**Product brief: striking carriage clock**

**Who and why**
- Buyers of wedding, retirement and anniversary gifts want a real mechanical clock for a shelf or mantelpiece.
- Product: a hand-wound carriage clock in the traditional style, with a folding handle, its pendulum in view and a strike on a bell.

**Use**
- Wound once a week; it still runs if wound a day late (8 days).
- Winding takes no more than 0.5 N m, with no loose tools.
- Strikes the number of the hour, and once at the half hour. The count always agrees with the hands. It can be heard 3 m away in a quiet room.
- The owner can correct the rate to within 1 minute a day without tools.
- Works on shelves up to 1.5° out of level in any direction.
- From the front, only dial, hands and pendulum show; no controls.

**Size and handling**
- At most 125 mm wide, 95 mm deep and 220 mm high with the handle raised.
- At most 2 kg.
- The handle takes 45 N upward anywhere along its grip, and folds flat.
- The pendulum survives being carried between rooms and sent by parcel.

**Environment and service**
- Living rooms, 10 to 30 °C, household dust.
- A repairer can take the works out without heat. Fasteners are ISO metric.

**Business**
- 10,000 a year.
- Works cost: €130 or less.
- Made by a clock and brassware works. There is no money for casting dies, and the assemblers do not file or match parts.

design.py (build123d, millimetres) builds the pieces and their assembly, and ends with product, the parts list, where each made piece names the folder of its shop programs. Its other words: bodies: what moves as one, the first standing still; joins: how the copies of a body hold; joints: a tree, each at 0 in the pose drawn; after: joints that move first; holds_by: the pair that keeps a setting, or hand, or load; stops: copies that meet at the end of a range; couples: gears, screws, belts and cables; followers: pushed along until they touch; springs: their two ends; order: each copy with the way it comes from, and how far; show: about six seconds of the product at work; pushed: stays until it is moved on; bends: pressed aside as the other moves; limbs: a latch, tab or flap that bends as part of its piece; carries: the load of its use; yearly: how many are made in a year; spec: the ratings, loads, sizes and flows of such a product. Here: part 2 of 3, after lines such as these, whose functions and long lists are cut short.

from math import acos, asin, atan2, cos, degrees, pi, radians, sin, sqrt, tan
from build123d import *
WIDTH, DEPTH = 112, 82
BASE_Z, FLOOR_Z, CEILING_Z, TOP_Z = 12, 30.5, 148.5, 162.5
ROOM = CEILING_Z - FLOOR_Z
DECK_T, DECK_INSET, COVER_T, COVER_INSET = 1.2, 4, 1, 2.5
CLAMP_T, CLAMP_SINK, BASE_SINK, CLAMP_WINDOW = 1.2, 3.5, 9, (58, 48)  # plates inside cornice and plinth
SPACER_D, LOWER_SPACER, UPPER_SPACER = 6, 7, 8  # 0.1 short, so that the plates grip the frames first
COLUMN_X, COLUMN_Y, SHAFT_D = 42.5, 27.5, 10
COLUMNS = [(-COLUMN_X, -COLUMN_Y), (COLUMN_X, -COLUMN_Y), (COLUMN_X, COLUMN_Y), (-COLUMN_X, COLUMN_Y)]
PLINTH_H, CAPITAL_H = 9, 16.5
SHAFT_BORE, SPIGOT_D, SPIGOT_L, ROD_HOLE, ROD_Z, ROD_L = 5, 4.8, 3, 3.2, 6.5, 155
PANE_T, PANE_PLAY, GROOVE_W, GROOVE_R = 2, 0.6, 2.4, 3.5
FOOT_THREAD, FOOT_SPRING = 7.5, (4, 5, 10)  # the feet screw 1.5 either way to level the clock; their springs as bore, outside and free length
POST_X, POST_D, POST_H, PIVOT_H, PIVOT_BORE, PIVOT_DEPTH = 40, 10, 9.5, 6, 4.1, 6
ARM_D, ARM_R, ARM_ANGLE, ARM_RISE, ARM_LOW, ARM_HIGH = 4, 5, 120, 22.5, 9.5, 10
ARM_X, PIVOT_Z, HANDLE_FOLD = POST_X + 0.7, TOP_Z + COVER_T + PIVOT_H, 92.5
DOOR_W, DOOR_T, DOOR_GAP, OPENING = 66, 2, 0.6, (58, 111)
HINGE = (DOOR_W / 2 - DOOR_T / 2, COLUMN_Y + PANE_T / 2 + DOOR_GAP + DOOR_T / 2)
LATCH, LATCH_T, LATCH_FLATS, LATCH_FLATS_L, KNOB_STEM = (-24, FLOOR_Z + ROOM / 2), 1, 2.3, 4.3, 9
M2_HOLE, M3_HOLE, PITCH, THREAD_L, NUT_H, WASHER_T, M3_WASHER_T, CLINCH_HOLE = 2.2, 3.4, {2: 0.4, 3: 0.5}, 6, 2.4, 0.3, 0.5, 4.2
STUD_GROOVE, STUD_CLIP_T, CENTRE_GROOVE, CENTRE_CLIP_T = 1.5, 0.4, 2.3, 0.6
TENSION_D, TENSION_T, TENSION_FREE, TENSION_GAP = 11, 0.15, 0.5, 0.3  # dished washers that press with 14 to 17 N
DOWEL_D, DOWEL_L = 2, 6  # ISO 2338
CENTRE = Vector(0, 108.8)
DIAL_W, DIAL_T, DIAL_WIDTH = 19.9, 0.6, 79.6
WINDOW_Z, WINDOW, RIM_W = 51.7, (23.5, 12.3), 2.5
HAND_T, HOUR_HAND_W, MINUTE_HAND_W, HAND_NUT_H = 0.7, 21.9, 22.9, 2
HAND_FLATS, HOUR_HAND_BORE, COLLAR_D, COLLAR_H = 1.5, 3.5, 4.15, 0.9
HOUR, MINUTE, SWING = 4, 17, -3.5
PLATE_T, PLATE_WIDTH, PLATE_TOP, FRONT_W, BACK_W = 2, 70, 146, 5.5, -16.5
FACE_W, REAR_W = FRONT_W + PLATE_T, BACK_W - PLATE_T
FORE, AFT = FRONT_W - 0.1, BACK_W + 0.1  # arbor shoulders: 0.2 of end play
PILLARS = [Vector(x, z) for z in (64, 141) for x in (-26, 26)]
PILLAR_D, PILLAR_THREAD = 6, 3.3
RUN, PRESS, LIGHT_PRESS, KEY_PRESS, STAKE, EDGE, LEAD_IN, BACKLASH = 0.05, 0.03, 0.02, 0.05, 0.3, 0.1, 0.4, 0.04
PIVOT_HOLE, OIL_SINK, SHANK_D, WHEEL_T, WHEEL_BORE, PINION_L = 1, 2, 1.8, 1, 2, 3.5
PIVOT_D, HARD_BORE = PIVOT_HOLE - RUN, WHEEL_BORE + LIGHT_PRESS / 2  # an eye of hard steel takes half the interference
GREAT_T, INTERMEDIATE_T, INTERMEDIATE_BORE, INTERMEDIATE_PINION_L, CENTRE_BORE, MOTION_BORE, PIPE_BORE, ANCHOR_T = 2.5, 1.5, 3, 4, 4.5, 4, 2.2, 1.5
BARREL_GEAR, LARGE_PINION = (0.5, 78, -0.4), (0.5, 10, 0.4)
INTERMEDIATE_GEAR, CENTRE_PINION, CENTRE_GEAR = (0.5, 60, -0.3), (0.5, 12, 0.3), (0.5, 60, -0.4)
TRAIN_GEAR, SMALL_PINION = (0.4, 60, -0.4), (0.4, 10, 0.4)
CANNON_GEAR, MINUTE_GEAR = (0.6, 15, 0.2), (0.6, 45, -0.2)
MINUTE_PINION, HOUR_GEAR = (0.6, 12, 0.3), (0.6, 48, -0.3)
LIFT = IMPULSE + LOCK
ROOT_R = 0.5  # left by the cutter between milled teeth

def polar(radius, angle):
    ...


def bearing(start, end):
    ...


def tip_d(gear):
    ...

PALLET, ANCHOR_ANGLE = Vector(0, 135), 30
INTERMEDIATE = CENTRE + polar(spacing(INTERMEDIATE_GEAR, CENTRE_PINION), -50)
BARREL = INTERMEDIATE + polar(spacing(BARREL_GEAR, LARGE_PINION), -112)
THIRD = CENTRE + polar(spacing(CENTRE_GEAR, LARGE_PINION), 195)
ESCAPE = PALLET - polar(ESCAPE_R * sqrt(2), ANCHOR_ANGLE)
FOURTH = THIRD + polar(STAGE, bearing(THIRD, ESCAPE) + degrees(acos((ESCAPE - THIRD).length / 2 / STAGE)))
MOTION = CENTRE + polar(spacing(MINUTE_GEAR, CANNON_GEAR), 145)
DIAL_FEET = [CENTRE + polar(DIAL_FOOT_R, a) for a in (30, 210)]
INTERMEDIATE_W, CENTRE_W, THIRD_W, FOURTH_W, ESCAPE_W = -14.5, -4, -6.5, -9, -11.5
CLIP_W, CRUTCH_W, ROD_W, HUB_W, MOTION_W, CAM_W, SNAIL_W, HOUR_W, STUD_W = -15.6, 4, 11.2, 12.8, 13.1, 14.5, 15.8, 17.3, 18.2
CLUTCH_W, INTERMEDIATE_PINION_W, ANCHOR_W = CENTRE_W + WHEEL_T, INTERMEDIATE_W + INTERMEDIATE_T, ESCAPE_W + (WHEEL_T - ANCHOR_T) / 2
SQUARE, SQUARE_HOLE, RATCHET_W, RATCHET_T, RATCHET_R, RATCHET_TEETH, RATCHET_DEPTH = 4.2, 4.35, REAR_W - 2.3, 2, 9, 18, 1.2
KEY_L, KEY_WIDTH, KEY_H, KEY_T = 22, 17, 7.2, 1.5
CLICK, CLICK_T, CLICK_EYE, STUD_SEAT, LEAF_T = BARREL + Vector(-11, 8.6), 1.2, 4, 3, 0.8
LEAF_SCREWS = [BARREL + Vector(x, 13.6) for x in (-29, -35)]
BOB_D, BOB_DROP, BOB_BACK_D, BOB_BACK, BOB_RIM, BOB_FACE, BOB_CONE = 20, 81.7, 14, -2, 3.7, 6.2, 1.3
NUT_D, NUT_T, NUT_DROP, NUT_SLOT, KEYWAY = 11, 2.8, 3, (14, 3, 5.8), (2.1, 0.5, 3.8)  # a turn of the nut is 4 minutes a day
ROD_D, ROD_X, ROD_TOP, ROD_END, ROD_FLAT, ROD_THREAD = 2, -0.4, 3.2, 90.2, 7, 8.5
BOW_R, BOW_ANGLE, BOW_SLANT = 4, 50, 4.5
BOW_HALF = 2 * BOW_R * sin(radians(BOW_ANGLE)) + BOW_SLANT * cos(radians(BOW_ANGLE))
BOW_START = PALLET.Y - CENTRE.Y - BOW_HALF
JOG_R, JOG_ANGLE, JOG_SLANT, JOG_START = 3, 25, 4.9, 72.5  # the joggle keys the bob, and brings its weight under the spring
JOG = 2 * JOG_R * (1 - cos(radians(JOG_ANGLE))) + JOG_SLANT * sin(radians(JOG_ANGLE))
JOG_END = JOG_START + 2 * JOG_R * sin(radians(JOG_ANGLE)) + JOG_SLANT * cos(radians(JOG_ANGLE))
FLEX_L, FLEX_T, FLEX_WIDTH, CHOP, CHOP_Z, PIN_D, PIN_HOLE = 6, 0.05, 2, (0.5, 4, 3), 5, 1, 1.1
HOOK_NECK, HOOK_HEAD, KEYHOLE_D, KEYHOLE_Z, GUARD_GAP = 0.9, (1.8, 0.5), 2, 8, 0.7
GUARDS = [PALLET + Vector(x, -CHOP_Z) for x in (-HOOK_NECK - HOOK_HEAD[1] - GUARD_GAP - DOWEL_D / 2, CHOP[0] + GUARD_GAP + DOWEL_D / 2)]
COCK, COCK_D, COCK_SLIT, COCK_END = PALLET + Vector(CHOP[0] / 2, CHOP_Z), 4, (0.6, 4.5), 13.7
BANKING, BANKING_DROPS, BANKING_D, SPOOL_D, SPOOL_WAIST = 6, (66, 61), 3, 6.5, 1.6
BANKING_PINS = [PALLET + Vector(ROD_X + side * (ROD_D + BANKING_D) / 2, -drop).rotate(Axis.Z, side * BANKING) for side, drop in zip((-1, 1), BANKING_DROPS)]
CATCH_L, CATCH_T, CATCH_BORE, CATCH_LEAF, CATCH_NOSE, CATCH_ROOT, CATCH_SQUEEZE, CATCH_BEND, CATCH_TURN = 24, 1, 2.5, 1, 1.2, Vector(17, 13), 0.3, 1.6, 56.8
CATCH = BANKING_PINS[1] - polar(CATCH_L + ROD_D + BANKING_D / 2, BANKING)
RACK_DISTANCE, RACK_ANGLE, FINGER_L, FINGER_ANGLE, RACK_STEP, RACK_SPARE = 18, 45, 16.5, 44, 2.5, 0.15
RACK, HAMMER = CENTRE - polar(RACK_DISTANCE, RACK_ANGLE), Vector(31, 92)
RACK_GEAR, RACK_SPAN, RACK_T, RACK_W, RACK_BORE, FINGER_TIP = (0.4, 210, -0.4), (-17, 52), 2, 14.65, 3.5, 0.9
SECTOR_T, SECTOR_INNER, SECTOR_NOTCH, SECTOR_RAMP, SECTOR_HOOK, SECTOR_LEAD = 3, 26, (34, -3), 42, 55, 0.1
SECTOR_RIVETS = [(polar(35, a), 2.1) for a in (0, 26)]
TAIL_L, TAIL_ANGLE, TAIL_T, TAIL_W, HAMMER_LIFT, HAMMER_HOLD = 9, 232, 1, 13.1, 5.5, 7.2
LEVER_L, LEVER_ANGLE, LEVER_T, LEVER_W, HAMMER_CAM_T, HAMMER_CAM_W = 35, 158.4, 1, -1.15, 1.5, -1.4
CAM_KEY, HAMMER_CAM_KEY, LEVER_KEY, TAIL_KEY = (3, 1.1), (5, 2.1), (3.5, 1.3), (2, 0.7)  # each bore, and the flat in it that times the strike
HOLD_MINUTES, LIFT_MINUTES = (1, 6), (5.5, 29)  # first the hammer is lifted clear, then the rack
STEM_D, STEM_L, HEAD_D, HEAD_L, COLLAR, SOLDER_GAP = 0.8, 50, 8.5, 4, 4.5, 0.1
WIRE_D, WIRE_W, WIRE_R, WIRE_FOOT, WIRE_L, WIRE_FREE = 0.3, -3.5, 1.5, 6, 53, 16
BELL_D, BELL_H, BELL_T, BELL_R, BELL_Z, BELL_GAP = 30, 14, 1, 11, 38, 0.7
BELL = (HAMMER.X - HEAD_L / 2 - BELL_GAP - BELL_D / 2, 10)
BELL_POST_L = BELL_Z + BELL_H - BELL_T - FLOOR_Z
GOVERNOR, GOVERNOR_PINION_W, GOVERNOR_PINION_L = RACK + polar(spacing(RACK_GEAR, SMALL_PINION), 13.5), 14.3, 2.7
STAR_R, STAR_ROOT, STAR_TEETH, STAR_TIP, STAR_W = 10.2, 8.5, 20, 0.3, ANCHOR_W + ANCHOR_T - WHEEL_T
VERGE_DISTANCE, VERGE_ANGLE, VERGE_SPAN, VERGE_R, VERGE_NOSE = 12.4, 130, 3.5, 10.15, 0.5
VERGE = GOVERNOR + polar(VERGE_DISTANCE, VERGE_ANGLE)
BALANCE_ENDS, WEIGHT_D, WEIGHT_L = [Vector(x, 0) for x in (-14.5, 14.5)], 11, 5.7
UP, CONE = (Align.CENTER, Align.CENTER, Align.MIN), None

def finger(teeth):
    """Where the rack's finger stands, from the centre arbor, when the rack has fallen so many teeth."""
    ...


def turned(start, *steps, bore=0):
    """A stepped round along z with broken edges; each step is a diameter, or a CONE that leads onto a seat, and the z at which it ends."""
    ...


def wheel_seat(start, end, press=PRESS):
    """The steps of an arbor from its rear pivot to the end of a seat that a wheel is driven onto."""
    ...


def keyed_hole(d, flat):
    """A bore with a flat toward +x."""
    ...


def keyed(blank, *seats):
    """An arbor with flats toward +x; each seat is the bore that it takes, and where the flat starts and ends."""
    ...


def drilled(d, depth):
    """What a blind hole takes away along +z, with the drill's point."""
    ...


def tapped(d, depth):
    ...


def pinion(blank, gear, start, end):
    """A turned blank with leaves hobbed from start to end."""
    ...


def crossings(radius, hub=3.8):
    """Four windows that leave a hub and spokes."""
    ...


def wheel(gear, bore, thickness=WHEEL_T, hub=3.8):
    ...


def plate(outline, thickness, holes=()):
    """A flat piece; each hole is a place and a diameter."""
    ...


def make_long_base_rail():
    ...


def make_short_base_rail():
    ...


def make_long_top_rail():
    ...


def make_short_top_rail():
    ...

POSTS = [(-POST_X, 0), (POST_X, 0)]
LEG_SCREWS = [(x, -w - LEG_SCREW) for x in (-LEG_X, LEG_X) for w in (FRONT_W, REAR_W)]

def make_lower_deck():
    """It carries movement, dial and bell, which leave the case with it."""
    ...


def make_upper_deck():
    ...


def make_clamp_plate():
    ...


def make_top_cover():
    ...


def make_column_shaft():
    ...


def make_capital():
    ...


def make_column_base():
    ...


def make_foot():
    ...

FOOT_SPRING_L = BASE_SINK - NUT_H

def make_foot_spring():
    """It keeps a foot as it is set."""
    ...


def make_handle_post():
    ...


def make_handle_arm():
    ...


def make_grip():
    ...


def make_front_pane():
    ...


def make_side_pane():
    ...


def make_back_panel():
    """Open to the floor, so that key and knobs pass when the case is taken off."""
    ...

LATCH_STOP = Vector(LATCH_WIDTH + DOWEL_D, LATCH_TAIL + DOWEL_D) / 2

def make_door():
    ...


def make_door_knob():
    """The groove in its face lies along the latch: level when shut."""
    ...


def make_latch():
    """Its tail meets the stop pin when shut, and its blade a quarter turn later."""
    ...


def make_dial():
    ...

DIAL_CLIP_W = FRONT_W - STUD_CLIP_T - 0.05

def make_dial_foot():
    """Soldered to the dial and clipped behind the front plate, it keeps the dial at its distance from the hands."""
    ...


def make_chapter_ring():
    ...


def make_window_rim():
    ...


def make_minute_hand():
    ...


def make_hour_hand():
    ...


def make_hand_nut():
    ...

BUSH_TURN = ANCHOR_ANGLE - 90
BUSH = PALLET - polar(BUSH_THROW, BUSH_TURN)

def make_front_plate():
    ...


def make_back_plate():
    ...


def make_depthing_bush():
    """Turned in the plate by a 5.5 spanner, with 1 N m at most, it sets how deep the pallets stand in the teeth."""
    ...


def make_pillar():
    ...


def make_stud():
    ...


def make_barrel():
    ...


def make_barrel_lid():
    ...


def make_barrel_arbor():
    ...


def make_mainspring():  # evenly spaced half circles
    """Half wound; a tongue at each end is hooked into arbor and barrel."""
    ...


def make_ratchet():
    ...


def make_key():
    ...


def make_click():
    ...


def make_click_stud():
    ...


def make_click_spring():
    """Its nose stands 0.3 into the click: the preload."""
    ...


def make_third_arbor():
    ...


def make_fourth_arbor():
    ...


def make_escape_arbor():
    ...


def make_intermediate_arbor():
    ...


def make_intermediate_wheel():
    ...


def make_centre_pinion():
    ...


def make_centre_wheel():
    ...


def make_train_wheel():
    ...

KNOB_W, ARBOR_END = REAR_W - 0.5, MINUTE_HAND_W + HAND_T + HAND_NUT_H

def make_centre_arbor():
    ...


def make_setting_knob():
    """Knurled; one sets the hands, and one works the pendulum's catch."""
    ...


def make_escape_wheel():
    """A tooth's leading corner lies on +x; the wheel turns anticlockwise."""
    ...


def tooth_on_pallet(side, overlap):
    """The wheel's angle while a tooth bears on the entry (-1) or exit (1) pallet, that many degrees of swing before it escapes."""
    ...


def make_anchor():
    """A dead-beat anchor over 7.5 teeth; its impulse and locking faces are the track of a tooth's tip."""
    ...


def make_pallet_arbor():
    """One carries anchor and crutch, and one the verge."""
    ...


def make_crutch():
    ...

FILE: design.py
def cock_blank():
    return turned(FRONT_W, (STUD_SEAT + PRESS, FACE_W), (COCK_D, COCK_END))

def make_cock():
    """A slit post. The spring hangs in it on a pin, free to find its plumb."""
    with BuildPart() as part:
        add(cock_blank())
        with Locations((0, 0, COCK_END - COCK_SLIT[1])):
            Box(COCK_SLIT[0], COCK_D + 1, COCK_SLIT[1], align=UP, mode=Mode.SUBTRACT)
        with Locations((0, 0, ROD_W)):
            Cylinder(PIN_D / 2, COCK_D + 1, rotation=(0, 90, 0), mode=Mode.SUBTRACT)
    return part.part


def make_suspension_spring():
    """A thin strip between two brass chops, bent by the swing at its middle; a hole in the upper chop, a headed pin in the lower."""
    with BuildPart() as part:
        for turn, side in ((0, 1), (SWING, -1)):
            with Locations(Rot(0, 0, turn)):
                with Locations((FLEX_T / 2, side * (FLEX_L / 4))):
                    Box(FLEX_T, FLEX_L / 2 + 0.04, FLEX_WIDTH)
                with Locations((CHOP[0] / 2, side * CHOP_Z)):
                    Box(*CHOP)
        with Locations((0, CHOP_Z)):
            Cylinder(PIN_HOLE / 2, 2, rotation=(0, 90, 0), mode=Mode.SUBTRACT)
        with Locations(Rot(0, 0, SWING) * Pos(0, -CHOP_Z) * Rot(0, -90, 0)):
            add(turned(-CHOP[0] / 2, (PIN_D, HOOK_NECK), (HOOK_HEAD[0], HOOK_NECK + HOOK_HEAD[1])))
    return part.part


def hanging(start, end, radius, *bends):
    """The centre line of a wire down -y from start to end, and on through bends, each an angle and the straight after it."""
    with BuildLine() as path:
        last = Line((0, -start), (0, -end))
        for turn, run in bends:
            bend = JernArc(last @ 1, last % 1, radius, turn)
            last = Line(bend @ 1, bend @ 1 + (bend % 1) * run)
    return path.wire()


def make_pendulum_rod():
    """Hangs along -y, with a keyhole that hooks on the spring, a bow round the centre arbor, a joggle and an M2 thread."""
    neck, straight = ROD_TOP + ROD_FLAT + 1.2 * ROD_D, 10
    bow = hanging(neck, BOW_START, BOW_R, (BOW_ANGLE, BOW_SLANT), (-2 * BOW_ANGLE, BOW_SLANT), (BOW_ANGLE, straight))
    joggle = Rot(0, 90, 0) * hanging(BOW_START + 2 * BOW_HALF + straight, JOG_START, JOG_R, (JOG_ANGLE, JOG_SLANT), (-JOG_ANGLE, ROD_END - JOG_END))
    with BuildPart() as part:
        with BuildSketch(Plane.XZ.offset(neck)):
            Circle(ROD_D / 2)
        sweep(path=Wire([*bow.edges(), *joggle.edges()]))
        with BuildSketch(Plane.XZ.offset(ROD_TOP)):
            Rectangle(0.4 * ROD_D, 1.96 * ROD_D)
        extrude(amount=ROD_FLAT)
        with BuildSketch(Plane.XZ.offset(ROD_TOP + ROD_FLAT)):
            Rectangle(0.4 * ROD_D, 1.96 * ROD_D)
        with BuildSketch(Plane.XZ.offset(neck)):
            Circle(ROD_D / 2)
        loft()
        with BuildSketch(Plane.YZ):
            with Locations((-KEYHOLE_Z, 0)):
                Circle(KEYHOLE_D / 2)
                SlotOverall(KEYHOLE_Z - CHOP_Z + PIN_D / 2, PIN_HOLE, align=(Align.MIN, Align.CENTER))
        extrude(amount=ROD_D, both=True, mode=Mode.SUBTRACT)
    return part.part


def bob_blank():
    with BuildPart() as part:
        with BuildSketch(Plane.XZ):
            Polygon((0, BOB_BACK), (BOB_BACK_D / 2, BOB_BACK), (BOB_D / 2, BOB_RIM), (BOB_D / 2, BOB_FACE), (0, BOB_FACE + BOB_CONE), align=None)
        revolve()
    return part.part


def make_bob():
    """It rests on the rating nut, which stands out of its back toward the door; the rod's joggle lies in its keyway."""
    with BuildPart() as part:
        add(bob_blank())
        Cylinder(KEYWAY[0] / 2, BOB_D + 1, rotation=(90, 0, 0), mode=Mode.SUBTRACT)
        with BuildSketch(Plane.XY.offset(NUT_SLOT[2])):
            with Locations((0, -NUT_DROP)):
                SlotOverall(*NUT_SLOT[:2])
        extrude(amount=-BOB_D, mode=Mode.SUBTRACT)
        with BuildSketch(Plane.XY.offset(KEYWAY[2])):
            with Locations((0, KEYWAY[1] + BOB_D / 2 - KEYWAY[0] / 2)):
                SlotOverall(BOB_D, KEYWAY[0], rotation=90)
        extrude(amount=-BOB_D, mode=Mode.SUBTRACT)
    return part.part


def make_rating_nut():  # knurled, M2
    return turned(0, (NUT_D, NUT_T), bore=2)


def make_banking_pin():
    """A spool: it ends the swing, and its cones hold a caught rod fore and aft."""
    near, far, cone = ROD_W - SPOOL_WAIST / 2, ROD_W + SPOOL_WAIST / 2, (SPOOL_D - BANKING_D) / 2
    return turned(FRONT_W, (STUD_SEAT + PRESS, FACE_W), (SPOOL_D, near - cone), (CONE, near), (BANKING_D, far), (CONE, far + cone), (SPOOL_D, far + cone + 0.4))


CATCH_W, CATCH_KNOB_W = ROD_W - CATCH_T / 2, REAR_W - TENSION_GAP


def make_catch_arbor():
    return turned(CATCH_KNOB_W - 4, (2 + PRESS, CATCH_KNOB_W), (3 - RUN, BACK_W), (4.5, FORE), (3 - RUN, CATCH_W), (CATCH_BORE + PRESS, CATCH_W + CATCH_T + 0.2))


def make_catch():
    """For carrying. Turned down onto the left pin, its leaf presses the rod into the right one with 4 N."""
    nose, stop = Vector(CATCH_L + CATCH_SQUEEZE - CATCH_NOSE, 0), (BANKING_PINS[0] - CATCH).rotate(Axis.Z, -BANKING)
    edge = stop.Y + BANKING_D / 2
    with BuildSketch() as sketch:
        Polygon((-1.6, edge), (stop.X + 2, edge), (stop.X + 2, 3), CATCH_ROOT + Vector(-0.2, -1.1), CATCH_ROOT + Vector(-0.7, 0.9), (-1.6, 2.4), align=None)
        Circle(3)
        SlotCenterPoint((nose + CATCH_ROOT) / 2, nose, CATCH_LEAF)
        with Locations(nose, CATCH_ROOT):
            Circle(CATCH_NOSE)
    return plate(sketch.sketch, CATCH_T, [((0, 0), CATCH_BORE)])


# ---- Motion work and strike

def cannon_blank():
    return turned(HUB_W, (tip_d(CANNON_GEAR), CAM_W), bore=CAM_KEY[0])


def make_cannon_pinion():
    return pinion(cannon_blank(), CANNON_GEAR, HUB_W, CAM_W)


def minute_pinion_blank():
    return turned(HUB_W, (MOTION_BORE + PRESS, MOTION_W + WHEEL_T), (tip_d(MINUTE_PINION), STUD_W), bore=2)


def make_minute_pinion():
    return pinion(minute_pinion_blank(), MINUTE_PINION, MOTION_W + WHEEL_T, STUD_W)


def make_minute_wheel():
    return wheel(MINUTE_GEAR, MOTION_BORE)


def make_hour_wheel():
    return wheel(HOUR_GEAR, MOTION_BORE)

def make_hour_pipe():
    return turned(SNAIL_W - 0.1, (MOTION_BORE + PRESS, SNAIL_W + WHEEL_T), (6, HOUR_W), (MOTION_BORE + PRESS, HOUR_W + WHEEL_T),
                  (CONE, HOUR_W + WHEEL_T + LEAD_IN), (3.8, HOUR_HAND_W - COLLAR_H), (HOUR_HAND_BORE + PRESS, MINUTE_HAND_W - 0.1), bore=PIPE_BORE)


def under(follower, minute):
    """The point of a cam on the centre arbor, as it stands on the hour, that meets a follower at that minute."""
    return follower.rotate(Axis.Z, 6 * minute)

def make_cam():
    """It lifts the rack at an even torque in the first half hour, and lets it fall on the hour."""
    start, end = LIFT_MINUTES
    rise = [under(finger(12.5 * (1 - k / 6) * (1 - k / 40)), start + (end - start) * k / 6) for k in range(7)]
    with BuildSketch() as sketch:
        with BuildLine():
            for k in (0, 2, 4):
                ThreePointArc(*rise[k:k + 3])
            ThreePointArc(rise[-1], under(finger(0), 45), finger(0))
            ThreePointArc(finger(0), under(finger(6), -0.6), under(finger(12.5), -1))
            ThreePointArc(under(finger(12.5), -1), under(finger(12.5), 3), rise[0])
        make_face()
    return plate(sketch.sketch - keyed_hole(*CAM_KEY), WHEEL_T)


def make_snail():
    """As it stands at twelve; each step lets the rack fall one tooth further."""
    start = bearing(Vector(), finger(0)) - 8
    with BuildSketch() as sketch:
        with BuildLine():
            for hour in range(1, 13):
                step = CenterArc((0, 0), finger(hour + RACK_SPARE).length, start + 30 * hour, 30)
                Line(step @ 1, polar(finger(hour % 12 + 1 + RACK_SPARE).length, start + 30 * hour + 30))
        make_face()
    return plate(sketch.sketch, WHEEL_T, [((0, 0), MOTION_BORE)])


def wedge(radius, start, end):
    """A slice of a disc about the rack's stud, clear of cam and snail."""
    with BuildSketch() as sketch:
        with BuildLine():
            rim = CenterArc((0, 0), radius, start, end - start)
            Polyline(rim @ 1, (0, 0), rim @ 0)
        make_face()
        with Locations(CENTRE - RACK):
            Circle(finger(0).length + 1, mode=Mode.SUBTRACT)
    return sketch.sketch


def rack_blank():
    """Fully lifted."""
    tip = RACK_ANGLE + FINGER_ANGLE
    with BuildSketch() as sketch:
        add(wedge(tip_d(RACK_GEAR) / 2, *RACK_SPAN))
        Polygon((0, 0), polar(3.3, RACK_SPAN[0] - 90), polar(SECTOR_INNER, RACK_SPAN[0]), align=None)
        Circle(3.8)
        with BuildLine():
            edge = CenterArc((0, 0), FINGER_L, tip, 48)
            back = ThreePointArc(polar(FINGER_L - FINGER_TIP, tip + 1), polar(FINGER_L - 1.8, tip + 19), polar(FINGER_L - 2.7, tip + 37))
            Line(edge @ 0, back @ 0)
            Polyline(back @ 1, (0, 0), polar(3.3, tip + 115), edge @ 1)
        make_face()
    return plate(sketch.sketch, RACK_T, [((0, 0), RACK_BORE), *SECTOR_RIVETS])


def make_rack():
    """Its hobbed rim drives the governor."""
    return pinion(rack_blank(), RACK_GEAR, 0, RACK_T)


def make_rack_bush():
    return turned(HUB_W, (5.5, RACK_W), (RACK_BORE + PRESS, STUD_W), bore=2)


def tail_tip(lift):
    """Where the tip of the hammer's tail stands, from the rack's stud."""
    return HAMMER - RACK + polar(TAIL_L, TAIL_ANGLE + lift)


SECTOR_TOP = tail_tip(HAMMER_LIFT).length
SECTOR_START = bearing(Vector(), tail_tip(HAMMER_LIFT)) - SECTOR_LEAD * RACK_STEP
SECTOR_SPAN = SECTOR_START + RACK_STEP / 6, RACK_SPAN[1]
GULLET = Vector(SECTOR_TOP, 0) + polar(ROOT_R, 90 + SECTOR_HOOK)  # the centre of the round under a tooth that ends on +x


def sector_blank(radius):
    with BuildSketch() as sketch:
        add(wedge(radius, *SECTOR_SPAN))
        Circle(SECTOR_INNER, mode=Mode.SUBTRACT)
        with Locations(SECTOR_NOTCH):
            RectangleRounded(20, 20, 1.5, align=Align.MAX, mode=Mode.SUBTRACT)  # clear of the banking pin
    return plate(sketch.sketch, SECTOR_T, SECTOR_RIVETS)


def make_striking_sector():
    """Riveted behind the rack. Each of its twelve saw teeth drops the hammer a little before the rack has fallen a full step."""
    gap = SlotCenterPoint(GULLET + polar(1, 90 - SECTOR_RAMP), GULLET, 2 * ROOT_R)
    with BuildPart() as part:
        add(sector_blank(SECTOR_TOP))
        with BuildSketch():
            with PolarLocations(0, 13, SECTOR_START, 13 * RACK_STEP):
                add(gap)
        extrude(amount=SECTOR_T, mode=Mode.SUBTRACT)
    return part.part


def make_governor_arbor():
    return turned(REAR_W, *wheel_seat(STAR_W, STAR_W + WHEEL_T), (3, FORE), (2.5 - RUN, GOVERNOR_PINION_W), (WHEEL_BORE + LIGHT_PRESS, GOVERNOR_PINION_W + GOVERNOR_PINION_L))


def governor_pinion_blank():
    return turned(0, (tip_d(SMALL_PINION), GOVERNOR_PINION_L), bore=WHEEL_BORE)


def make_governor_pinion():
    return pinion(governor_pinion_blank(), SMALL_PINION, 0, GOVERNOR_PINION_L)


def make_star_wheel():
    """Its teeth rock the verge either way, since the rack turns it back as it is lifted."""
    with BuildSketch() as sketch:
        Polygon(*[polar(STAR_ROOT if k % 2 else STAR_R, k * 180 / STAR_TEETH) for k in range(2 * STAR_TEETH)], align=None)
        fillet(sketch.vertices(), STAR_TIP)
        add(crossings(STAR_ROOT - 1.6, 3), mode=Mode.SUBTRACT)
    return plate(sketch.sketch, WHEEL_T, [((0, 0), WHEEL_BORE)])


def make_verge():
    """Two round-nosed pallets that the star wheel, toward -y, pushes in turn, and two arms for the weights that slow it."""
    way, flare = 90 - VERGE_SPAN * 180 / STAR_TEETH, 18
    nose = Vector(0, -VERGE_DISTANCE) + polar(VERGE_R, way)
    with BuildSketch() as sketch:
        with BuildLine():
            tip = CenterArc(nose, VERGE_NOSE, way + flare + 90, 180 - 2 * flare)
            roots = [end + polar(-end.Y / sin(radians(a)), a) for end, a in ((tip @ 0, way + flare), (tip @ 1, way - flare))]
            Polyline(tip @ 0, *roots, tip @ 1)
        make_face()
        mirror(about=Plane.YZ)
        Rectangle(2 * BALANCE_ENDS[1].X, 2.5)
        Circle(2.1)
        with Locations(*BALANCE_ENDS):
            Circle(2.5)
    return plate(sketch.sketch, WHEEL_T, [(place, HARD_BORE) for place in ((0, 0), *BALANCE_ENDS)])


def make_balance_weight():
    return turned(0, (WHEEL_BORE + PRESS, WHEEL_T), (WEIGHT_D, WHEEL_T + WEIGHT_L))


def by_rack(radius, angle):
    """A point given from the rack's stud, as seen from the hammer arbor."""
    return RACK - HAMMER + polar(radius, angle)


def make_hammer_tail():
    top, tip = SECTOR_TOP, bearing(Vector(), tail_tip(0))
    outline = Polygon(polar(TAIL_L, TAIL_ANGLE), by_rack(top + 1.7, tip), polar(2.4, -30), (0, 0), by_rack(top + 0.6, tip + 8), by_rack(top + 0.4, tip + 1.3), align=None)
    return plate(outline + Circle(2.5) - keyed_hole(*TAIL_KEY), TAIL_T)


def nib(lift):
    """Where the nib of the hammer's lever stands, from the centre arbor."""
    return HAMMER - CENTRE + polar(LEVER_L, LEVER_ANGLE + lift)


def make_hammer_cam():
    """It holds the tail clear while the rack is lifted, and drops it for the half hour. Its base circle banks the hammer."""
    start, end = HOLD_MINUTES
    foot, crest, edge, heel = under(nib(0), start), under(nib(HAMMER_HOLD), end), under(nib(HAMMER_HOLD), 30), under(nib(0), 28.5)
    with BuildSketch() as sketch:
        with BuildLine():
            ThreePointArc(foot, under(nib(0.4 * HAMMER_HOLD), (start + end) / 2), crest)
            ThreePointArc(crest, under(nib(HAMMER_HOLD), 18), edge)
            Line(edge, heel)
            ThreePointArc(heel, under(nib(0), 45), foot)
        make_face()
    return plate(sketch.sketch - keyed_hole(*HAMMER_CAM_KEY), HAMMER_CAM_T)


def make_hammer_lever():
    """It passes over the intermediate arbor, and round the cam to its nib."""
    def at(radius, angle):
        return CENTRE - HAMMER + polar(radius, angle)

    inner, tip = nib(HAMMER_HOLD).length + 0.6, bearing(Vector(), nib(0))
    with BuildSketch() as sketch:
        with BuildLine():
            Polyline(at(inner, -28), polar(1.2, 62), polar(1.2, 242), at(inner + 2, -39))
            ThreePointArc(at(inner + 2, -39), at(inner + 2, -70), at(inner + 2, tip + 3))
            Polyline(at(inner + 2, tip + 3), polar(LEVER_L, LEVER_ANGLE), at(inner, tip + 17))
            ThreePointArc(at(inner, tip + 17), at(inner, -60), at(inner, -28))
        make_face()
        Circle(3.2)
    return plate(sketch.sketch - keyed_hole(*LEVER_KEY), LEVER_T)


HAMMER_END = TAIL_W + TAIL_T + 0.2
HAMMER_FLATS = (LEVER_KEY, LEVER_W, FORE), (TAIL_KEY, TAIL_W, HAMMER_END)


def hammer_arbor_blank():
    return turned(REAR_W, (PIVOT_D, AFT), (3, -BELL[1] - 2), (COLLAR, LEVER_W), (LEVER_KEY[0] + KEY_PRESS, LEVER_W + LEVER_T), (CONE, LEVER_W + LEVER_T + LEAD_IN),
                  (3.2, FORE), (2.5 - RUN, TAIL_W), (TAIL_KEY[0] + LIGHT_PRESS, HAMMER_END))


def make_hammer_arbor():
    with BuildPart() as part:
        add(keyed(hammer_arbor_blank(), *HAMMER_FLATS))
        with Locations(Pos(0, 0, -BELL[1]) * Rot(90, 0, 0)):
            Hole((STEM_D + SOLDER_GAP) / 2)
        with Locations(Pos(COLLAR / 2, 0, WIRE_W) * Rot(0, -90, 0)):
            add(drilled(WIRE_D + SOLDER_GAP, COLLAR / 2), mode=Mode.SUBTRACT)
    return part.part


WIRE_EYE = HAMMER + Vector(WIRE_FOOT, WIRE_R).rotate(Axis.Z, HAMMER_HOLD)
WIRE_BEND = bearing(WIRE_EYE, PILLARS[3]) - degrees(asin(((PILLAR_D + WIRE_D) / 2 - WIRE_R) / (PILLARS[3] - WIRE_EYE).length)) - HAMMER_HOLD


def make_hammer_spring():
    """A wire from the hammer arbor that leans on a pillar; free, it is bent further by WIRE_FREE."""
    with BuildPart() as part:
        with BuildLine() as path:
            foot = Line((0, 0), (WIRE_FOOT, 0))
            knee = JernArc(foot @ 1, foot % 1, WIRE_R, WIRE_BEND)
            PolarLine(knee @ 1, WIRE_L, WIRE_BEND)
        with BuildSketch(Plane.YZ):
            Circle(WIRE_D / 2)
        sweep(path=path.wire())
    return part.part


def make_hammer_stem():
    """When the lever banks, the stem bends and lets the head fly on to the bell."""
    return plate(Circle(STEM_D / 2), STEM_L + COLLAR / 2)


def hammer_head_blank():
    return turned(-HEAD_L / 2, (HEAD_D, HEAD_L / 2))


def make_hammer_head():
    with BuildPart() as part:
        add(hammer_head_blank())
        with Locations(Pos(-HEAD_D / 2, 0) * Rot(0, 90, 0)):
            add(drilled(STEM_D + SOLDER_GAP, HEAD_D / 2), mode=Mode.SUBTRACT)
    return part.part


def bell_dome(radius, height, corner):
    with BuildPart() as part:
        Cylinder(radius, height, align=UP)
        fillet(part.edges().group_by(Axis.Z)[-1], corner)
    return part.part


def make_bell():
    with BuildPart() as part:
        add(bell_dome(BELL_D / 2, BELL_H, BELL_R))
        add(bell_dome(BELL_D / 2 - BELL_T, BELL_H - BELL_T, BELL_R - BELL_T), mode=Mode.SUBTRACT)
        Hole(M3_HOLE / 2)
    return part.part


def make_bell_post():
    with BuildPart() as part:
        add(turned(0, (6, BELL_POST_L)))
        with Locations(Pos(), Pos(0, 0, BELL_POST_L) * Rot(180, 0, 0)):
            add(tapped(3, THREAD_L), mode=Mode.SUBTRACT)
    return part.part


# ---- Standard parts

def make_screw(d, length):
    head, height = {2: (4, 1.6), 3: (5.6, 2.4)}[d]
    with BuildPart() as part:
        Cylinder(head / 2, height, align=UP)
        fillet(part.edges().group_by(Axis.Z)[-1], height / 2)
        with Locations((0, 0, -length)):
            Cylinder(d / 2, length, align=UP)
    return part.part


def make_tie_rod():
    return turned(-ROD_L, (3, 0))


def make_pin(d, length):
    return turned(0, (d, length))


def make_nut():
    return plate(RegularPolygon(5.5 / 2, 6, major_radius=False), NUT_H, [((0, 0), 3)])


def make_washer(bore, outside, thickness):
    return plate(Circle(outside / 2), thickness, [((0, 0), bore)])


def make_tension_washer():
    """At its free height: rim and eye stand into what they press on."""
    rim, eye = ((TENSION_GAP + side * TENSION_FREE) / 2 for side in (-1, 1))
    with BuildPart() as part:
        with BuildSketch(Plane.XZ):
            Polygon((1.6, eye), (1.6, eye - TENSION_T), (TENSION_D / 2, rim), (TENSION_D / 2, rim + TENSION_T), align=None)
        revolve()
    return part.part


def make_clip(groove, outside, thickness):
    return plate(Circle(outside / 2) - Pos(outside / 2, 0) * Rectangle(outside, 0.85 * groove), thickness, [((0, 0), groove)])


def make_rivet(d, grip):
    rim, height = 0.875 * d, 0.6 * d
    with BuildPart() as part:
        with BuildSketch(Plane.XZ):
            with BuildLine():
                Polyline((rim, 0), (d / 2, 0), (d / 2, -grip), (rim, -grip))
                TangentArc((0, -grip - height), (rim, -grip), tangent=(1, 0))
                Line((0, -grip - height), (0, height))
                TangentArc((0, height), (rim, 0), tangent=(1, 0))
            make_face()
        revolve()
    return part.part


def make_clinch_nut():
    return turned(-0.9, (CLINCH_HOLE, 0), (6.3, 1.5), bore=3)


def front(place=(0, 0), w=0, turn=0):
    """The place of a piece that is drawn as seen from the front."""
    return Location(Plane.XZ) * Pos(*tuple(place)[:2], w) * Rot(0, 0, turn)


def meshed(place, mate, gear):
    """The place of a pinion that turns a gap toward its wheel."""
    return front(place, 0, bearing(place, mate) + 180 / gear[1])


def point(place, w=0):
    return [place.X, -w, place.Y]


MINUTE_TURN, HOUR_TURN, RACK_FALL = -6 * MINUTE, -30 * HOUR - MINUTE / 2, (HOUR + RACK_SPARE) * RACK_STEP

if __name__ == "__main__":
    FLIP, ALONG_X = Rot(180, 0, 0), Rot(0, 90, 0)
    long_sides = [Rot(0, 0, a) * Pos(0, DEPTH / 2) for a in (180, 0)]
    short_sides = [Rot(0, 0, a) * Pos(0, WIDTH / 2) for a in (90, -90)]
    corners = [Pos(*place) * Rot(0, 0, 90 * k) for k, place in enumerate(COLUMNS)]
    handle_sides = [Rot(0, 0, 0), Rot(0, 0, 180)]
    middle = (0, FLOOR_Z + (ROOM - PANE_PLAY) / 2)
    door_w = -HINGE[1] - DOOR_T / 2
    swung = front(PALLET, 0, SWING)
    rod = swung * Pos(ROD_X, 0, ROD_W)
    hammer, verge, rack = front(HAMMER, 0, HAMMER_HOLD), front(VERGE, 0, VERGE_ANGLE - 90), front(RACK, RACK_W, -RACK_FALL)
    head = hammer * Pos(0, -STEM_L, -BELL[1]) * Rot(-90, 0, 0)
    long_base, short_base, long_top, short_top = make_long_base_rail(), make_short_base_rail(), make_long_top_rail(), make_short_top_rail()
    shaft, capital, column_base, foot, clamp_plate = make_column_shaft(), make_capital(), make_column_base(), make_foot(), make_clamp_plate()
    post, arm, side_pane, pillar, stud, dowel = make_handle_post(), make_handle_arm(), make_side_pane(), make_pillar(), make_stud(), make_pin(DOWEL_D, DOWEL_L)
    train_wheel, pallet_arbor, knob, weight = make_train_wheel(), make_pallet_arbor(), make_setting_knob(), make_balance_weight()
    tie_rod, nut, screw, small_screw = make_tie_rod(), make_nut(), make_screw(3, 6), make_screw(2, 3)
    m3_washer, bell_seats = make_washer(3.2, 7, M3_WASHER_T), [Pos(*BELL, BELL_Z + BELL_H), Pos(*BELL, FLOOR_Z - DECK_T) * FLIP]
    washer, tension_washer, stud_clip = make_washer(2.2, 5, WASHER_T), make_tension_washer(), make_clip(STUD_GROOVE, 4, STUD_CLIP_T)

    assembly = Compound(children=[
        *[Pos(0, 0, BASE_Z) * side * long_base for side in long_sides],  # Long base rail
        *[Pos(0, 0, BASE_Z) * side * short_base for side in short_sides],  # Short base rail
        *[Pos(0, 0, TOP_Z) * FLIP * side * long_top for side in long_sides],  # Long top rail
        *[Pos(0, 0, TOP_Z) * FLIP * side * short_top for side in short_sides],  # Short top rail
        Pos(0, 0, FLOOR_Z - DECK_T) * make_lower_deck(),  # Lower deck-1
        Pos(0, 0, CEILING_Z) * make_upper_deck(),  # Upper deck-1
        *[Pos(0, 0, z) * clamp_plate for z in (BASE_Z + BASE_SINK, TOP_Z - CLAMP_SINK - CLAMP_T)],  # Clamp plate
        Pos(0, 0, TOP_Z) * make_top_cover(),  # Top cover-1
        *[Pos(0, 0, FLOOR_Z) * corner * column_base for corner in corners],  # Column base
        *[Pos(0, 0, FLOOR_Z + PLINTH_H) * corner * shaft for corner in corners],  # Column shaft
        *[Pos(0, 0, CEILING_Z) * corner * Rot(180, 0, -90) * capital for corner in corners],  # Capital
        *[corner * foot for corner in corners],  # Foot
        *[Pos(*place, BASE_Z) * make_foot_spring() for place in COLUMNS],  # Foot spring
        *[Pos(*place, BASE_Z + FOOT_SPRING_L) * nut for place in COLUMNS],  # Tie nut
        *[Pos(*place, ROD_Z + ROD_L) * tie_rod for place in COLUMNS],  # Tie rod
        *[Pos(*place, TOP_Z - CLAMP_SINK) * make_clinch_nut() for place in COLUMNS],  # Rod nut
        *[Pos(*place, BASE_Z + BASE_SINK + CLAMP_T) * make_washer(ROD_HOLE, SPACER_D, LOWER_SPACER) for place in COLUMNS],  # Lower spacer
        *[Pos(*place, CEILING_Z + DECK_T) * make_washer(ROD_HOLE, SPACER_D, UPPER_SPACER) for place in COLUMNS],  # Upper spacer
        *[side * Pos(-POST_X, 0, TOP_Z + COVER_T) * post for side in handle_sides],  # Handle post
        *[Pos(*place, TOP_Z - CLAMP_SINK - CLAMP_T) * FLIP * screw for place in POSTS],  # Post screw
        *[side * front((-ARM_X, PIVOT_Z)) * arm for side in handle_sides],  # Handle arm
        Pos(0, 0, PIVOT_Z + ARM_RISE) * ALONG_X * make_grip(),  # Grip-1
        front(middle, COLUMN_Y - PANE_T / 2) * make_front_pane(),  # Front pane-1
        *[Rot(0, 0, a) * front(middle, COLUMN_X - PANE_T / 2) * side_pane for a in (-90, 90)],  # Side pane

        front(middle, -COLUMN_Y - PANE_T / 2) * make_back_panel(),  # Back panel-1
        front((0, LATCH[1]), door_w) * make_door(),  # Door-1
        front(LATCH, door_w - TENSION_GAP) * make_door_knob(),  # Door knob-1

        *[place * tension_washer for place in (front(LATCH, door_w) * FLIP, front(CENTRE, CLUTCH_W), front(CATCH, REAR_W) * FLIP)],  # Tension washer
        front(LATCH, door_w + DOOR_T) * m3_washer,  # Latch washer-1
        *[front(LATCH, door_w + DOOR_T + M3_WASHER_T + w) * nut for w in (0, NUT_H + LATCH_T)],  # Latch nut
        front(LATCH, door_w + DOOR_T + M3_WASHER_T + NUT_H) * make_latch(),  # Latch-1
        front(LATCH_STOP + Vector(LATCH), door_w) * dowel,  # Stop pin-1
        front(w=DIAL_W) * make_dial(),  # Dial-1
        *[front(p) * make_dial_foot() for p in DIAL_FEET],  # Dial foot
        *[front(p, DIAL_CLIP_W + 0.03, turn) * stud_clip for p, turn in zip(DIAL_FEET, (180, 0))],  # Dial clip
        front(CENTRE, DIAL_W + DIAL_T) * make_chapter_ring(),  # Chapter ring-1
        front((0, WINDOW_Z), DIAL_W + DIAL_T) * make_window_rim(),  # Window rim-1
        front(CENTRE, HOUR_HAND_W, HOUR_TURN) * make_hour_hand(),  # Hour hand-1
        front(CENTRE, MINUTE_HAND_W, MINUTE_TURN) * make_minute_hand(),  # Minute hand-1
        front(CENTRE, MINUTE_HAND_W + HAND_T) * make_hand_nut(),  # Hand nut-1
        front(w=FRONT_W) * make_front_plate(),  # Front plate-1
        front(w=REAR_W) * make_back_plate(),  # Back plate-1
        *[front(p) * pillar for p in PILLARS],  # Pillar
        *[front(p, FACE_W) * nut for p in PILLARS],  # Front nut
        *[front(p, REAR_W) * FLIP * nut for p in PILLARS],  # Back nut
        *[Pos(*place, FLOOR_Z - DECK_T) * FLIP * screw for place in LEG_SCREWS],  # Leg screw
        front(BUSH, 0, BUSH_TURN) * make_depthing_bush(),  # Depthing bush-1
        *[front(p) * make_banking_pin() for p in BANKING_PINS],  # Banking pin
        *[front(p) * stud for p in (MOTION, RACK)],  # Stud
        *[front(p, STUD_W + 0.1, turn) * stud_clip for p, turn in ((MOTION, -45), (RACK, 45))],  # Stud clip
        front(BARREL) * make_barrel(),  # Barrel-1
        front(BARREL) * make_barrel_lid(),  # Barrel lid-1
        front(BARREL) * make_barrel_arbor(),  # Barrel arbor-1
        front(BARREL) * make_mainspring(),  # Mainspring-1
        front(BARREL, RATCHET_W) * make_ratchet(),  # Ratchet-1
        front(BARREL, RATCHET_W) * FLIP * make_key(),  # Key-1
        front(BARREL, RATCHET_W - KEY_T) * FLIP * washer,  # Key washer-1
        front(BARREL, RATCHET_W - KEY_T - WASHER_T) * FLIP * make_screw(2, 4),  # Key screw-1
        front(CLICK, REAR_W - CLICK_T - 0.1) * make_click(),  # Click-1
        front(CLICK) * make_click_stud(),  # Click stud-1
        front(w=REAR_W - LEAF_T) * make_click_spring(),  # Click spring-1
        *[front(p, REAR_W - LEAF_T) * FLIP * small_screw for p in LEAF_SCREWS],  # Spring screw
        meshed(INTERMEDIATE, BARREL, LARGE_PINION) * Rot(0, 0, bearing(BARREL, INTERMEDIATE) * BARREL_GEAR[1] / LARGE_PINION[1]) * make_intermediate_arbor(),  # Intermediate arbor-1
        front(INTERMEDIATE, INTERMEDIATE_W, bearing(INTERMEDIATE, CENTRE)) * make_intermediate_wheel(),  # Intermediate wheel-1
        meshed(CENTRE, INTERMEDIATE, CENTRE_PINION) * make_centre_pinion(),  # Centre pinion-1
        front(CENTRE, CENTRE_W, bearing(CENTRE, THIRD)) * make_centre_wheel(),  # Centre wheel-1
        front(CENTRE, 0, MINUTE_TURN) * make_centre_arbor(),  # Centre arbor-1
        front(CENTRE, CLIP_W, -90) * make_clip(CENTRE_GROOVE, 6, CENTRE_CLIP_T),  # Centre clip-1
        *[place * knob for place in (front(CENTRE), front(CATCH, CATCH_KNOB_W - KNOB_W))],  # Setting knob
        meshed(THIRD, CENTRE, LARGE_PINION) * make_third_arbor(),  # Third arbor-1
        meshed(FOURTH, THIRD, SMALL_PINION) * make_fourth_arbor(),  # Fourth arbor-1
        meshed(ESCAPE, FOURTH, SMALL_PINION) * make_escape_arbor(),  # Escape arbor-1
        *[front(p, w, bearing(p, mate)) * train_wheel for p, w, mate in ((THIRD, THIRD_W, FOURTH), (FOURTH, FOURTH_W, ESCAPE))],  # Train wheel
        front(ESCAPE, ESCAPE_W, tooth_on_pallet(-1, LIFT / 2 - SWING) - 0.05) * make_escape_wheel(),  # Escape wheel-1
        *[place * pallet_arbor for place in (swung, verge)],  # Pallet arbor
        swung * Pos(0, 0, ANCHOR_W) * make_anchor(),  # Anchor-1
        swung * Pos(0, 0, CRUTCH_W) * Rot(0, 0, 90) * make_crutch(),  # Crutch-1
        front(COCK) * make_cock(),  # Cock-1
        front(COCK, ROD_W) * Pos(-COCK_D / 2, 0) * ALONG_X * make_pin(PIN_D, COCK_D),  # Cock pin-1
        *[front(p, ROD_W + HOOK_HEAD[0] / 2 - DOWEL_L) * dowel for p in GUARDS],  # Guard pin
        front(PALLET, ROD_W) * make_suspension_spring(),  # Suspension spring-1
        rod * make_pendulum_rod(),  # Pendulum rod-1
        rod * Pos(0, -BOB_DROP, -JOG) * make_bob(),  # Bob-1
        rod * Pos(0, NUT_SLOT[1] / 2 - NUT_T - NUT_DROP - BOB_DROP, -JOG) * Rot(-90, 0, 0) * make_rating_nut(),  # Rating nut-1
        front(CATCH) * make_catch_arbor(),  # Catch arbor-1
        front(CATCH, CATCH_W, BANKING + CATCH_TURN) * make_catch(),  # Catch-1
        meshed(CENTRE, MOTION, CANNON_GEAR) * make_cannon_pinion(),  # Cannon pinion-1
        front(MOTION, MOTION_W, bearing(MOTION, CENTRE)) * make_minute_wheel(),  # Minute wheel-1
        meshed(MOTION, CENTRE, MINUTE_PINION) * make_minute_pinion(),  # Minute pinion-1
        front(CENTRE, HOUR_W, bearing(CENTRE, MOTION)) * make_hour_wheel(),  # Hour wheel-1
        front(CENTRE) * make_hour_pipe(),  # Hour pipe-1
        front(CENTRE, CAM_W, MINUTE_TURN) * make_cam(),  # Cam-1
        front(CENTRE, SNAIL_W, HOUR_TURN) * make_snail(),  # Snail-1
        rack * make_rack(),  # Rack-1
        rack * Pos(0, 0, -SECTOR_T) * make_striking_sector(),  # Striking sector-1
        *[rack * Pos(p.X, p.Y, RACK_T) * make_rivet(2, RACK_T + SECTOR_T) for p, _ in SECTOR_RIVETS],  # Sector rivet
        front(RACK) * make_rack_bush(),  # Rack bush-1
        front(GOVERNOR) * make_governor_arbor(),  # Governor arbor-1
        meshed(GOVERNOR, RACK, SMALL_PINION) * Pos(0, 0, GOVERNOR_PINION_W) * make_governor_pinion(),  # Governor pinion-1
        front(GOVERNOR, STAR_W, VERGE_ANGLE) * make_star_wheel(),  # Star wheel-1
        verge * Pos(0, 0, STAR_W) * make_verge(),  # Verge-1
        *[verge * Pos(end.X, 0, STAR_W) * weight for end in BALANCE_ENDS],  # Balance weight
        front(CENTRE, HAMMER_CAM_W, MINUTE_TURN) * make_hammer_cam(),  # Hammer cam-1
        hammer * make_hammer_arbor(),  # Hammer arbor-1
        hammer * Pos(0, 0, TAIL_W) * make_hammer_tail(),  # Hammer tail-1
        hammer * Pos(0, 0, LEVER_W) * make_hammer_lever(),  # Hammer lever-1
        hammer * Pos(0, 0, WIRE_W) * make_hammer_spring(),  # Hammer spring-1
        head * make_hammer_stem(),  # Hammer stem-1
        head * ALONG_X * make_hammer_head(),  # Hammer head-1
        Pos(*BELL, BELL_Z) * make_bell(),  # Bell-1
        Pos(*BELL, FLOOR_Z) * make_bell_post(),  # Bell post-1
        *[place * m3_washer for place in bell_seats],  # Lock washer
        *[place * Pos(0, 0, M3_WASHER_T) * screw for place in bell_seats],  # Bell screw
    ])

TURNED, SHEET, FREE_STEEL, STRIP, SPRING = "brass C360", "brass C260", "free-cutting steel 11SMnPb30", "steel DC01", "spring steel"
MADE = [
    (TURNED, "polished brass", "Long base rail, Short base rail, Long top rail, Short top rail, Column base, Column shaft, Capital, Foot, Handle post, Grip, Door knob"),
    (TURNED, "brass", "Pillar, Barrel, Barrel lid, Setting knob, Rating nut, Cannon pinion, Minute pinion, Hour pipe, Rack bush, Depthing bush, Banking pin, Cock, Dial foot, "
                      "Balance weight, Hammer head, Bell post"),
    (TURNED, "chrome", "Bob"),
    (SHEET, "polished brass", "Lower deck, Upper deck, Top cover, Handle arm, Back panel, Door, Chapter ring, Window rim, Bell"),
    (SHEET, "brass", "Dial, Latch, Front plate, Back plate, Intermediate wheel, Centre wheel, Train wheel, Escape wheel, Crutch, Pendulum rod, Minute wheel, Hour wheel, Snail, "
                     "Rack, Striking sector, Star wheel, Hammer lever"),
    (FREE_STEEL, "steel", "Stud, Barrel arbor, Centre arbor, Catch arbor, Hammer arbor, Governor pinion"),
    ("cold-heading steel C10C", "steel", "Centre pinion, Click stud"),
    (FREE_STEEL, "blackened steel", "Hand nut"),
    ("steel C45", "steel", "Intermediate arbor, Third arbor, Fourth arbor, Escape arbor, Pallet arbor, Governor arbor, Ratchet, Click, Cam, Hammer cam, Hammer tail"),
    ("phosphor bronze", "bronze", "Hammer stem, Catch"),
    ("structural steel S355", "zinc steel", "Key"),
    ("steel HC300LA", "zinc steel", "Clamp plate"),
    (STRIP, "blackened steel", "Hour hand, Minute hand"),
    (SPRING, "steel", "Anchor, Verge, Click spring, Hammer spring, Foot spring"),
]
BOUGHT = [("ROD M3x155", "Tie rod"), ("CLINCH M3", "Rod nut"), ("ISO4032 M3", "Tie nut, Latch nut, Front nut, Back nut"), ("ISO7045 M3x6", "Post screw, Bell screw, Leg screw"),
          ("ISO7089 M3", "Latch washer"), ("DIN137 M3", "Lock washer"), ("ISO7045 M2x3", "Spring screw"), ("ISO7045 M2x4", "Key screw"), ("ISO7089 M2", "Key washer"),
          ("DIN6799 1.5", "Stud clip, Dial clip"), ("DIN6799 2.3", "Centre clip"), ("ISO2338 2x6", "Guard pin, Stop pin"), ("RIVET 2x5", "Sector rivet")]
PIECES = {name: {"folder": name.lower().replace(" ", "_"), "material": material, "finish": finish} for material, finish, names in MADE for name in names.split(", ")}
PIECES |= {name: {"bought": standard} for standard, names in BOUGHT for name in names.split(", ")}
PIECES |= {
    "Front pane": {"bought": "float glass 2 mm, 77.4 x 117.4", "material": "glass", "finish": "clear"},
    "Side pane": {"bought": "smoked float glass 2 mm, 47.4 x 117.4", "material": "glass", "finish": "#484b4a plastic"},
    "Lower spacer": {"bought": f"spacer {ROD_HOLE} x {SPACER_D} x {LOWER_SPACER}", "material": TURNED, "finish": "brass"},
    "Upper spacer": {"bought": f"spacer {ROD_HOLE} x {SPACER_D} x {UPPER_SPACER}", "material": TURNED, "finish": "brass"},
    "Mainspring": {"bought": "clock mainspring 14 x 0.32 x 1420, hooked ends", "material": SPRING, "finish": "blackened steel", "flexible": True},
    "Tension washer": {"bought": "dished spring washer 3.2 x 11 x 0.15", "material": SPRING, "finish": "steel", "flexible": True},
    "Suspension spring": {"bought": "pendulum suspension spring 2 x 0.05 x 14, with hole and pin", "material": SPRING, "finish": "steel", "flexible": True},
    "Cock pin": {"bought": "spring pin ISO 8752 1 x 4", "material": SPRING, "finish": "steel"},
}
for name, word in [("Click spring", "flexible"), ("Hammer spring", "flexible"), ("Centre pinion", "set"), ("Click stud", "set")]:
    PIECES[name][word] = True
for name, male, d, pitch, start, end in [
        ("Pendulum rod", True, 2, 0.4, [0, -ROD_END, -JOG], [0, ROD_THREAD - ROD_END, -JOG]), ("Rating nut", False, 2, 0.4, [0, 0, 0], [0, 0, NUT_T]),
        ("Foot", False, 3, 0.5, [0, 0, BASE_Z], [0, 0, BASE_Z - FOOT_THREAD]),
        ("Centre arbor", True, 2, 0.4, [0, 0, ARBOR_END], [0, 0, MINUTE_HAND_W + HAND_T]), ("Hand nut", False, 2, 0.4, [0, 0, 0], [0, 0, HAND_NUT_H])]:
    PIECES[name]["threads"] = [{"male": male, "d": d, "pitch": pitch, "from": start, "to": end}]

FRONT, BACK, ABOVE, BELOW, LEFT, RIGHT = [0, -1, 0], [0, 1, 0], [0, 0, 1], [0, 0, -1], [-1, 0, 0], [1, 0, 0]
ALONG_ROD, ALONG_STEM, ALONG_WIRE = (point(polar(1, a)) for a in (SWING - 90, HAMMER_HOLD - 90, HAMMER_HOLD))


def copies(names):
    """A list such as "Foot-1..4, Grip" gives Foot-1 to Foot-4 and Grip-1."""
    found = []
    for name in names.split(", "):
        piece, _, numbers = name.partition("-")
        first, _, last = (numbers or "1").partition("..")
        found += [name] if name[0] == "@" else [f"{piece}-{n}" for n in range(int(first), int(last or first) + 1)]
    return found


def put(names, way=None, travel=40, **words):
    return {"put": copies(names)} | ({"from": way, "travel": travel} if way else {}) | words


def group(name, first, *steps):
    return {"group": name, "steps": [put(first), *steps]}


def joins(kind, *pairs):
    return [[*copies(pair), kind] for pair in pairs]

def arbor(name, place, **words):
    """A joint of the movement; it counts anticlockwise, as seen from the front."""
    return {"name": name, "type": "hinge", "on": "frame", "moves": name, "at": point(place), "axis": FRONT} | words


def mesh(follows, drive, ratio, between):
    return {"follows": follows, "drive": drive, "ratio": -ratio, "between": copies(between)}


def frame_steps(kind):
    return [put(f"Short {kind} rail-1", LEFT), put(f"Short {kind} rail-2", RIGHT), put(f"Long {kind} rail-2", BACK if kind == "base" else FRONT)]


product = {
    "name": "Brass 8-day carriage clock",
    "yearly": 10000,
    "pieces": PIECES,
    "bodies": {"frame": []} | {name: copies(names) for name, names in {
        "handle": "Grip, Handle arm-1..2",
        "door": "Door, Stop pin",
        "latch": "Door knob, Tension washer-1, Latch washer, Latch nut-1..2, Latch",
        "wind": "Barrel arbor, Ratchet, Key, Key washer, Key screw",
        "click": "Click",
        "barrel": "Barrel, Barrel lid, Mainspring",
        "intermediate": "Intermediate arbor, Intermediate wheel",
        "centre": "Centre pinion, Centre wheel",
        "third": "Third arbor, Train wheel-1",
        "fourth": "Fourth arbor, Train wheel-2",
        "escape": "Escape arbor, Escape wheel",
        "anchor": "Pallet arbor-1, Anchor, Crutch",
        "pendulum": "Pendulum rod, Bob, Rating nut",
        "catch": "Catch arbor, Catch, Tension washer-3, Setting knob-2",
        "minute": "Centre arbor, Tension washer-2, Centre clip, Setting knob, Hammer cam, Cannon pinion, Cam, Minute hand, Hand nut",
        "motion": "Minute wheel, Minute pinion",
        "hour": "Hour pipe, Hour wheel, Snail, Hour hand",
        "rack": "Rack, Rack bush, Striking sector, Sector rivet-1..2",
        "governor": "Governor arbor, Governor pinion, Star wheel",
        "verge": "Pallet arbor-2, Verge, Balance weight-1..2",
        "hammer": "Hammer arbor, Hammer tail, Hammer lever, Hammer spring, Hammer stem, Hammer head",
    }.items()},
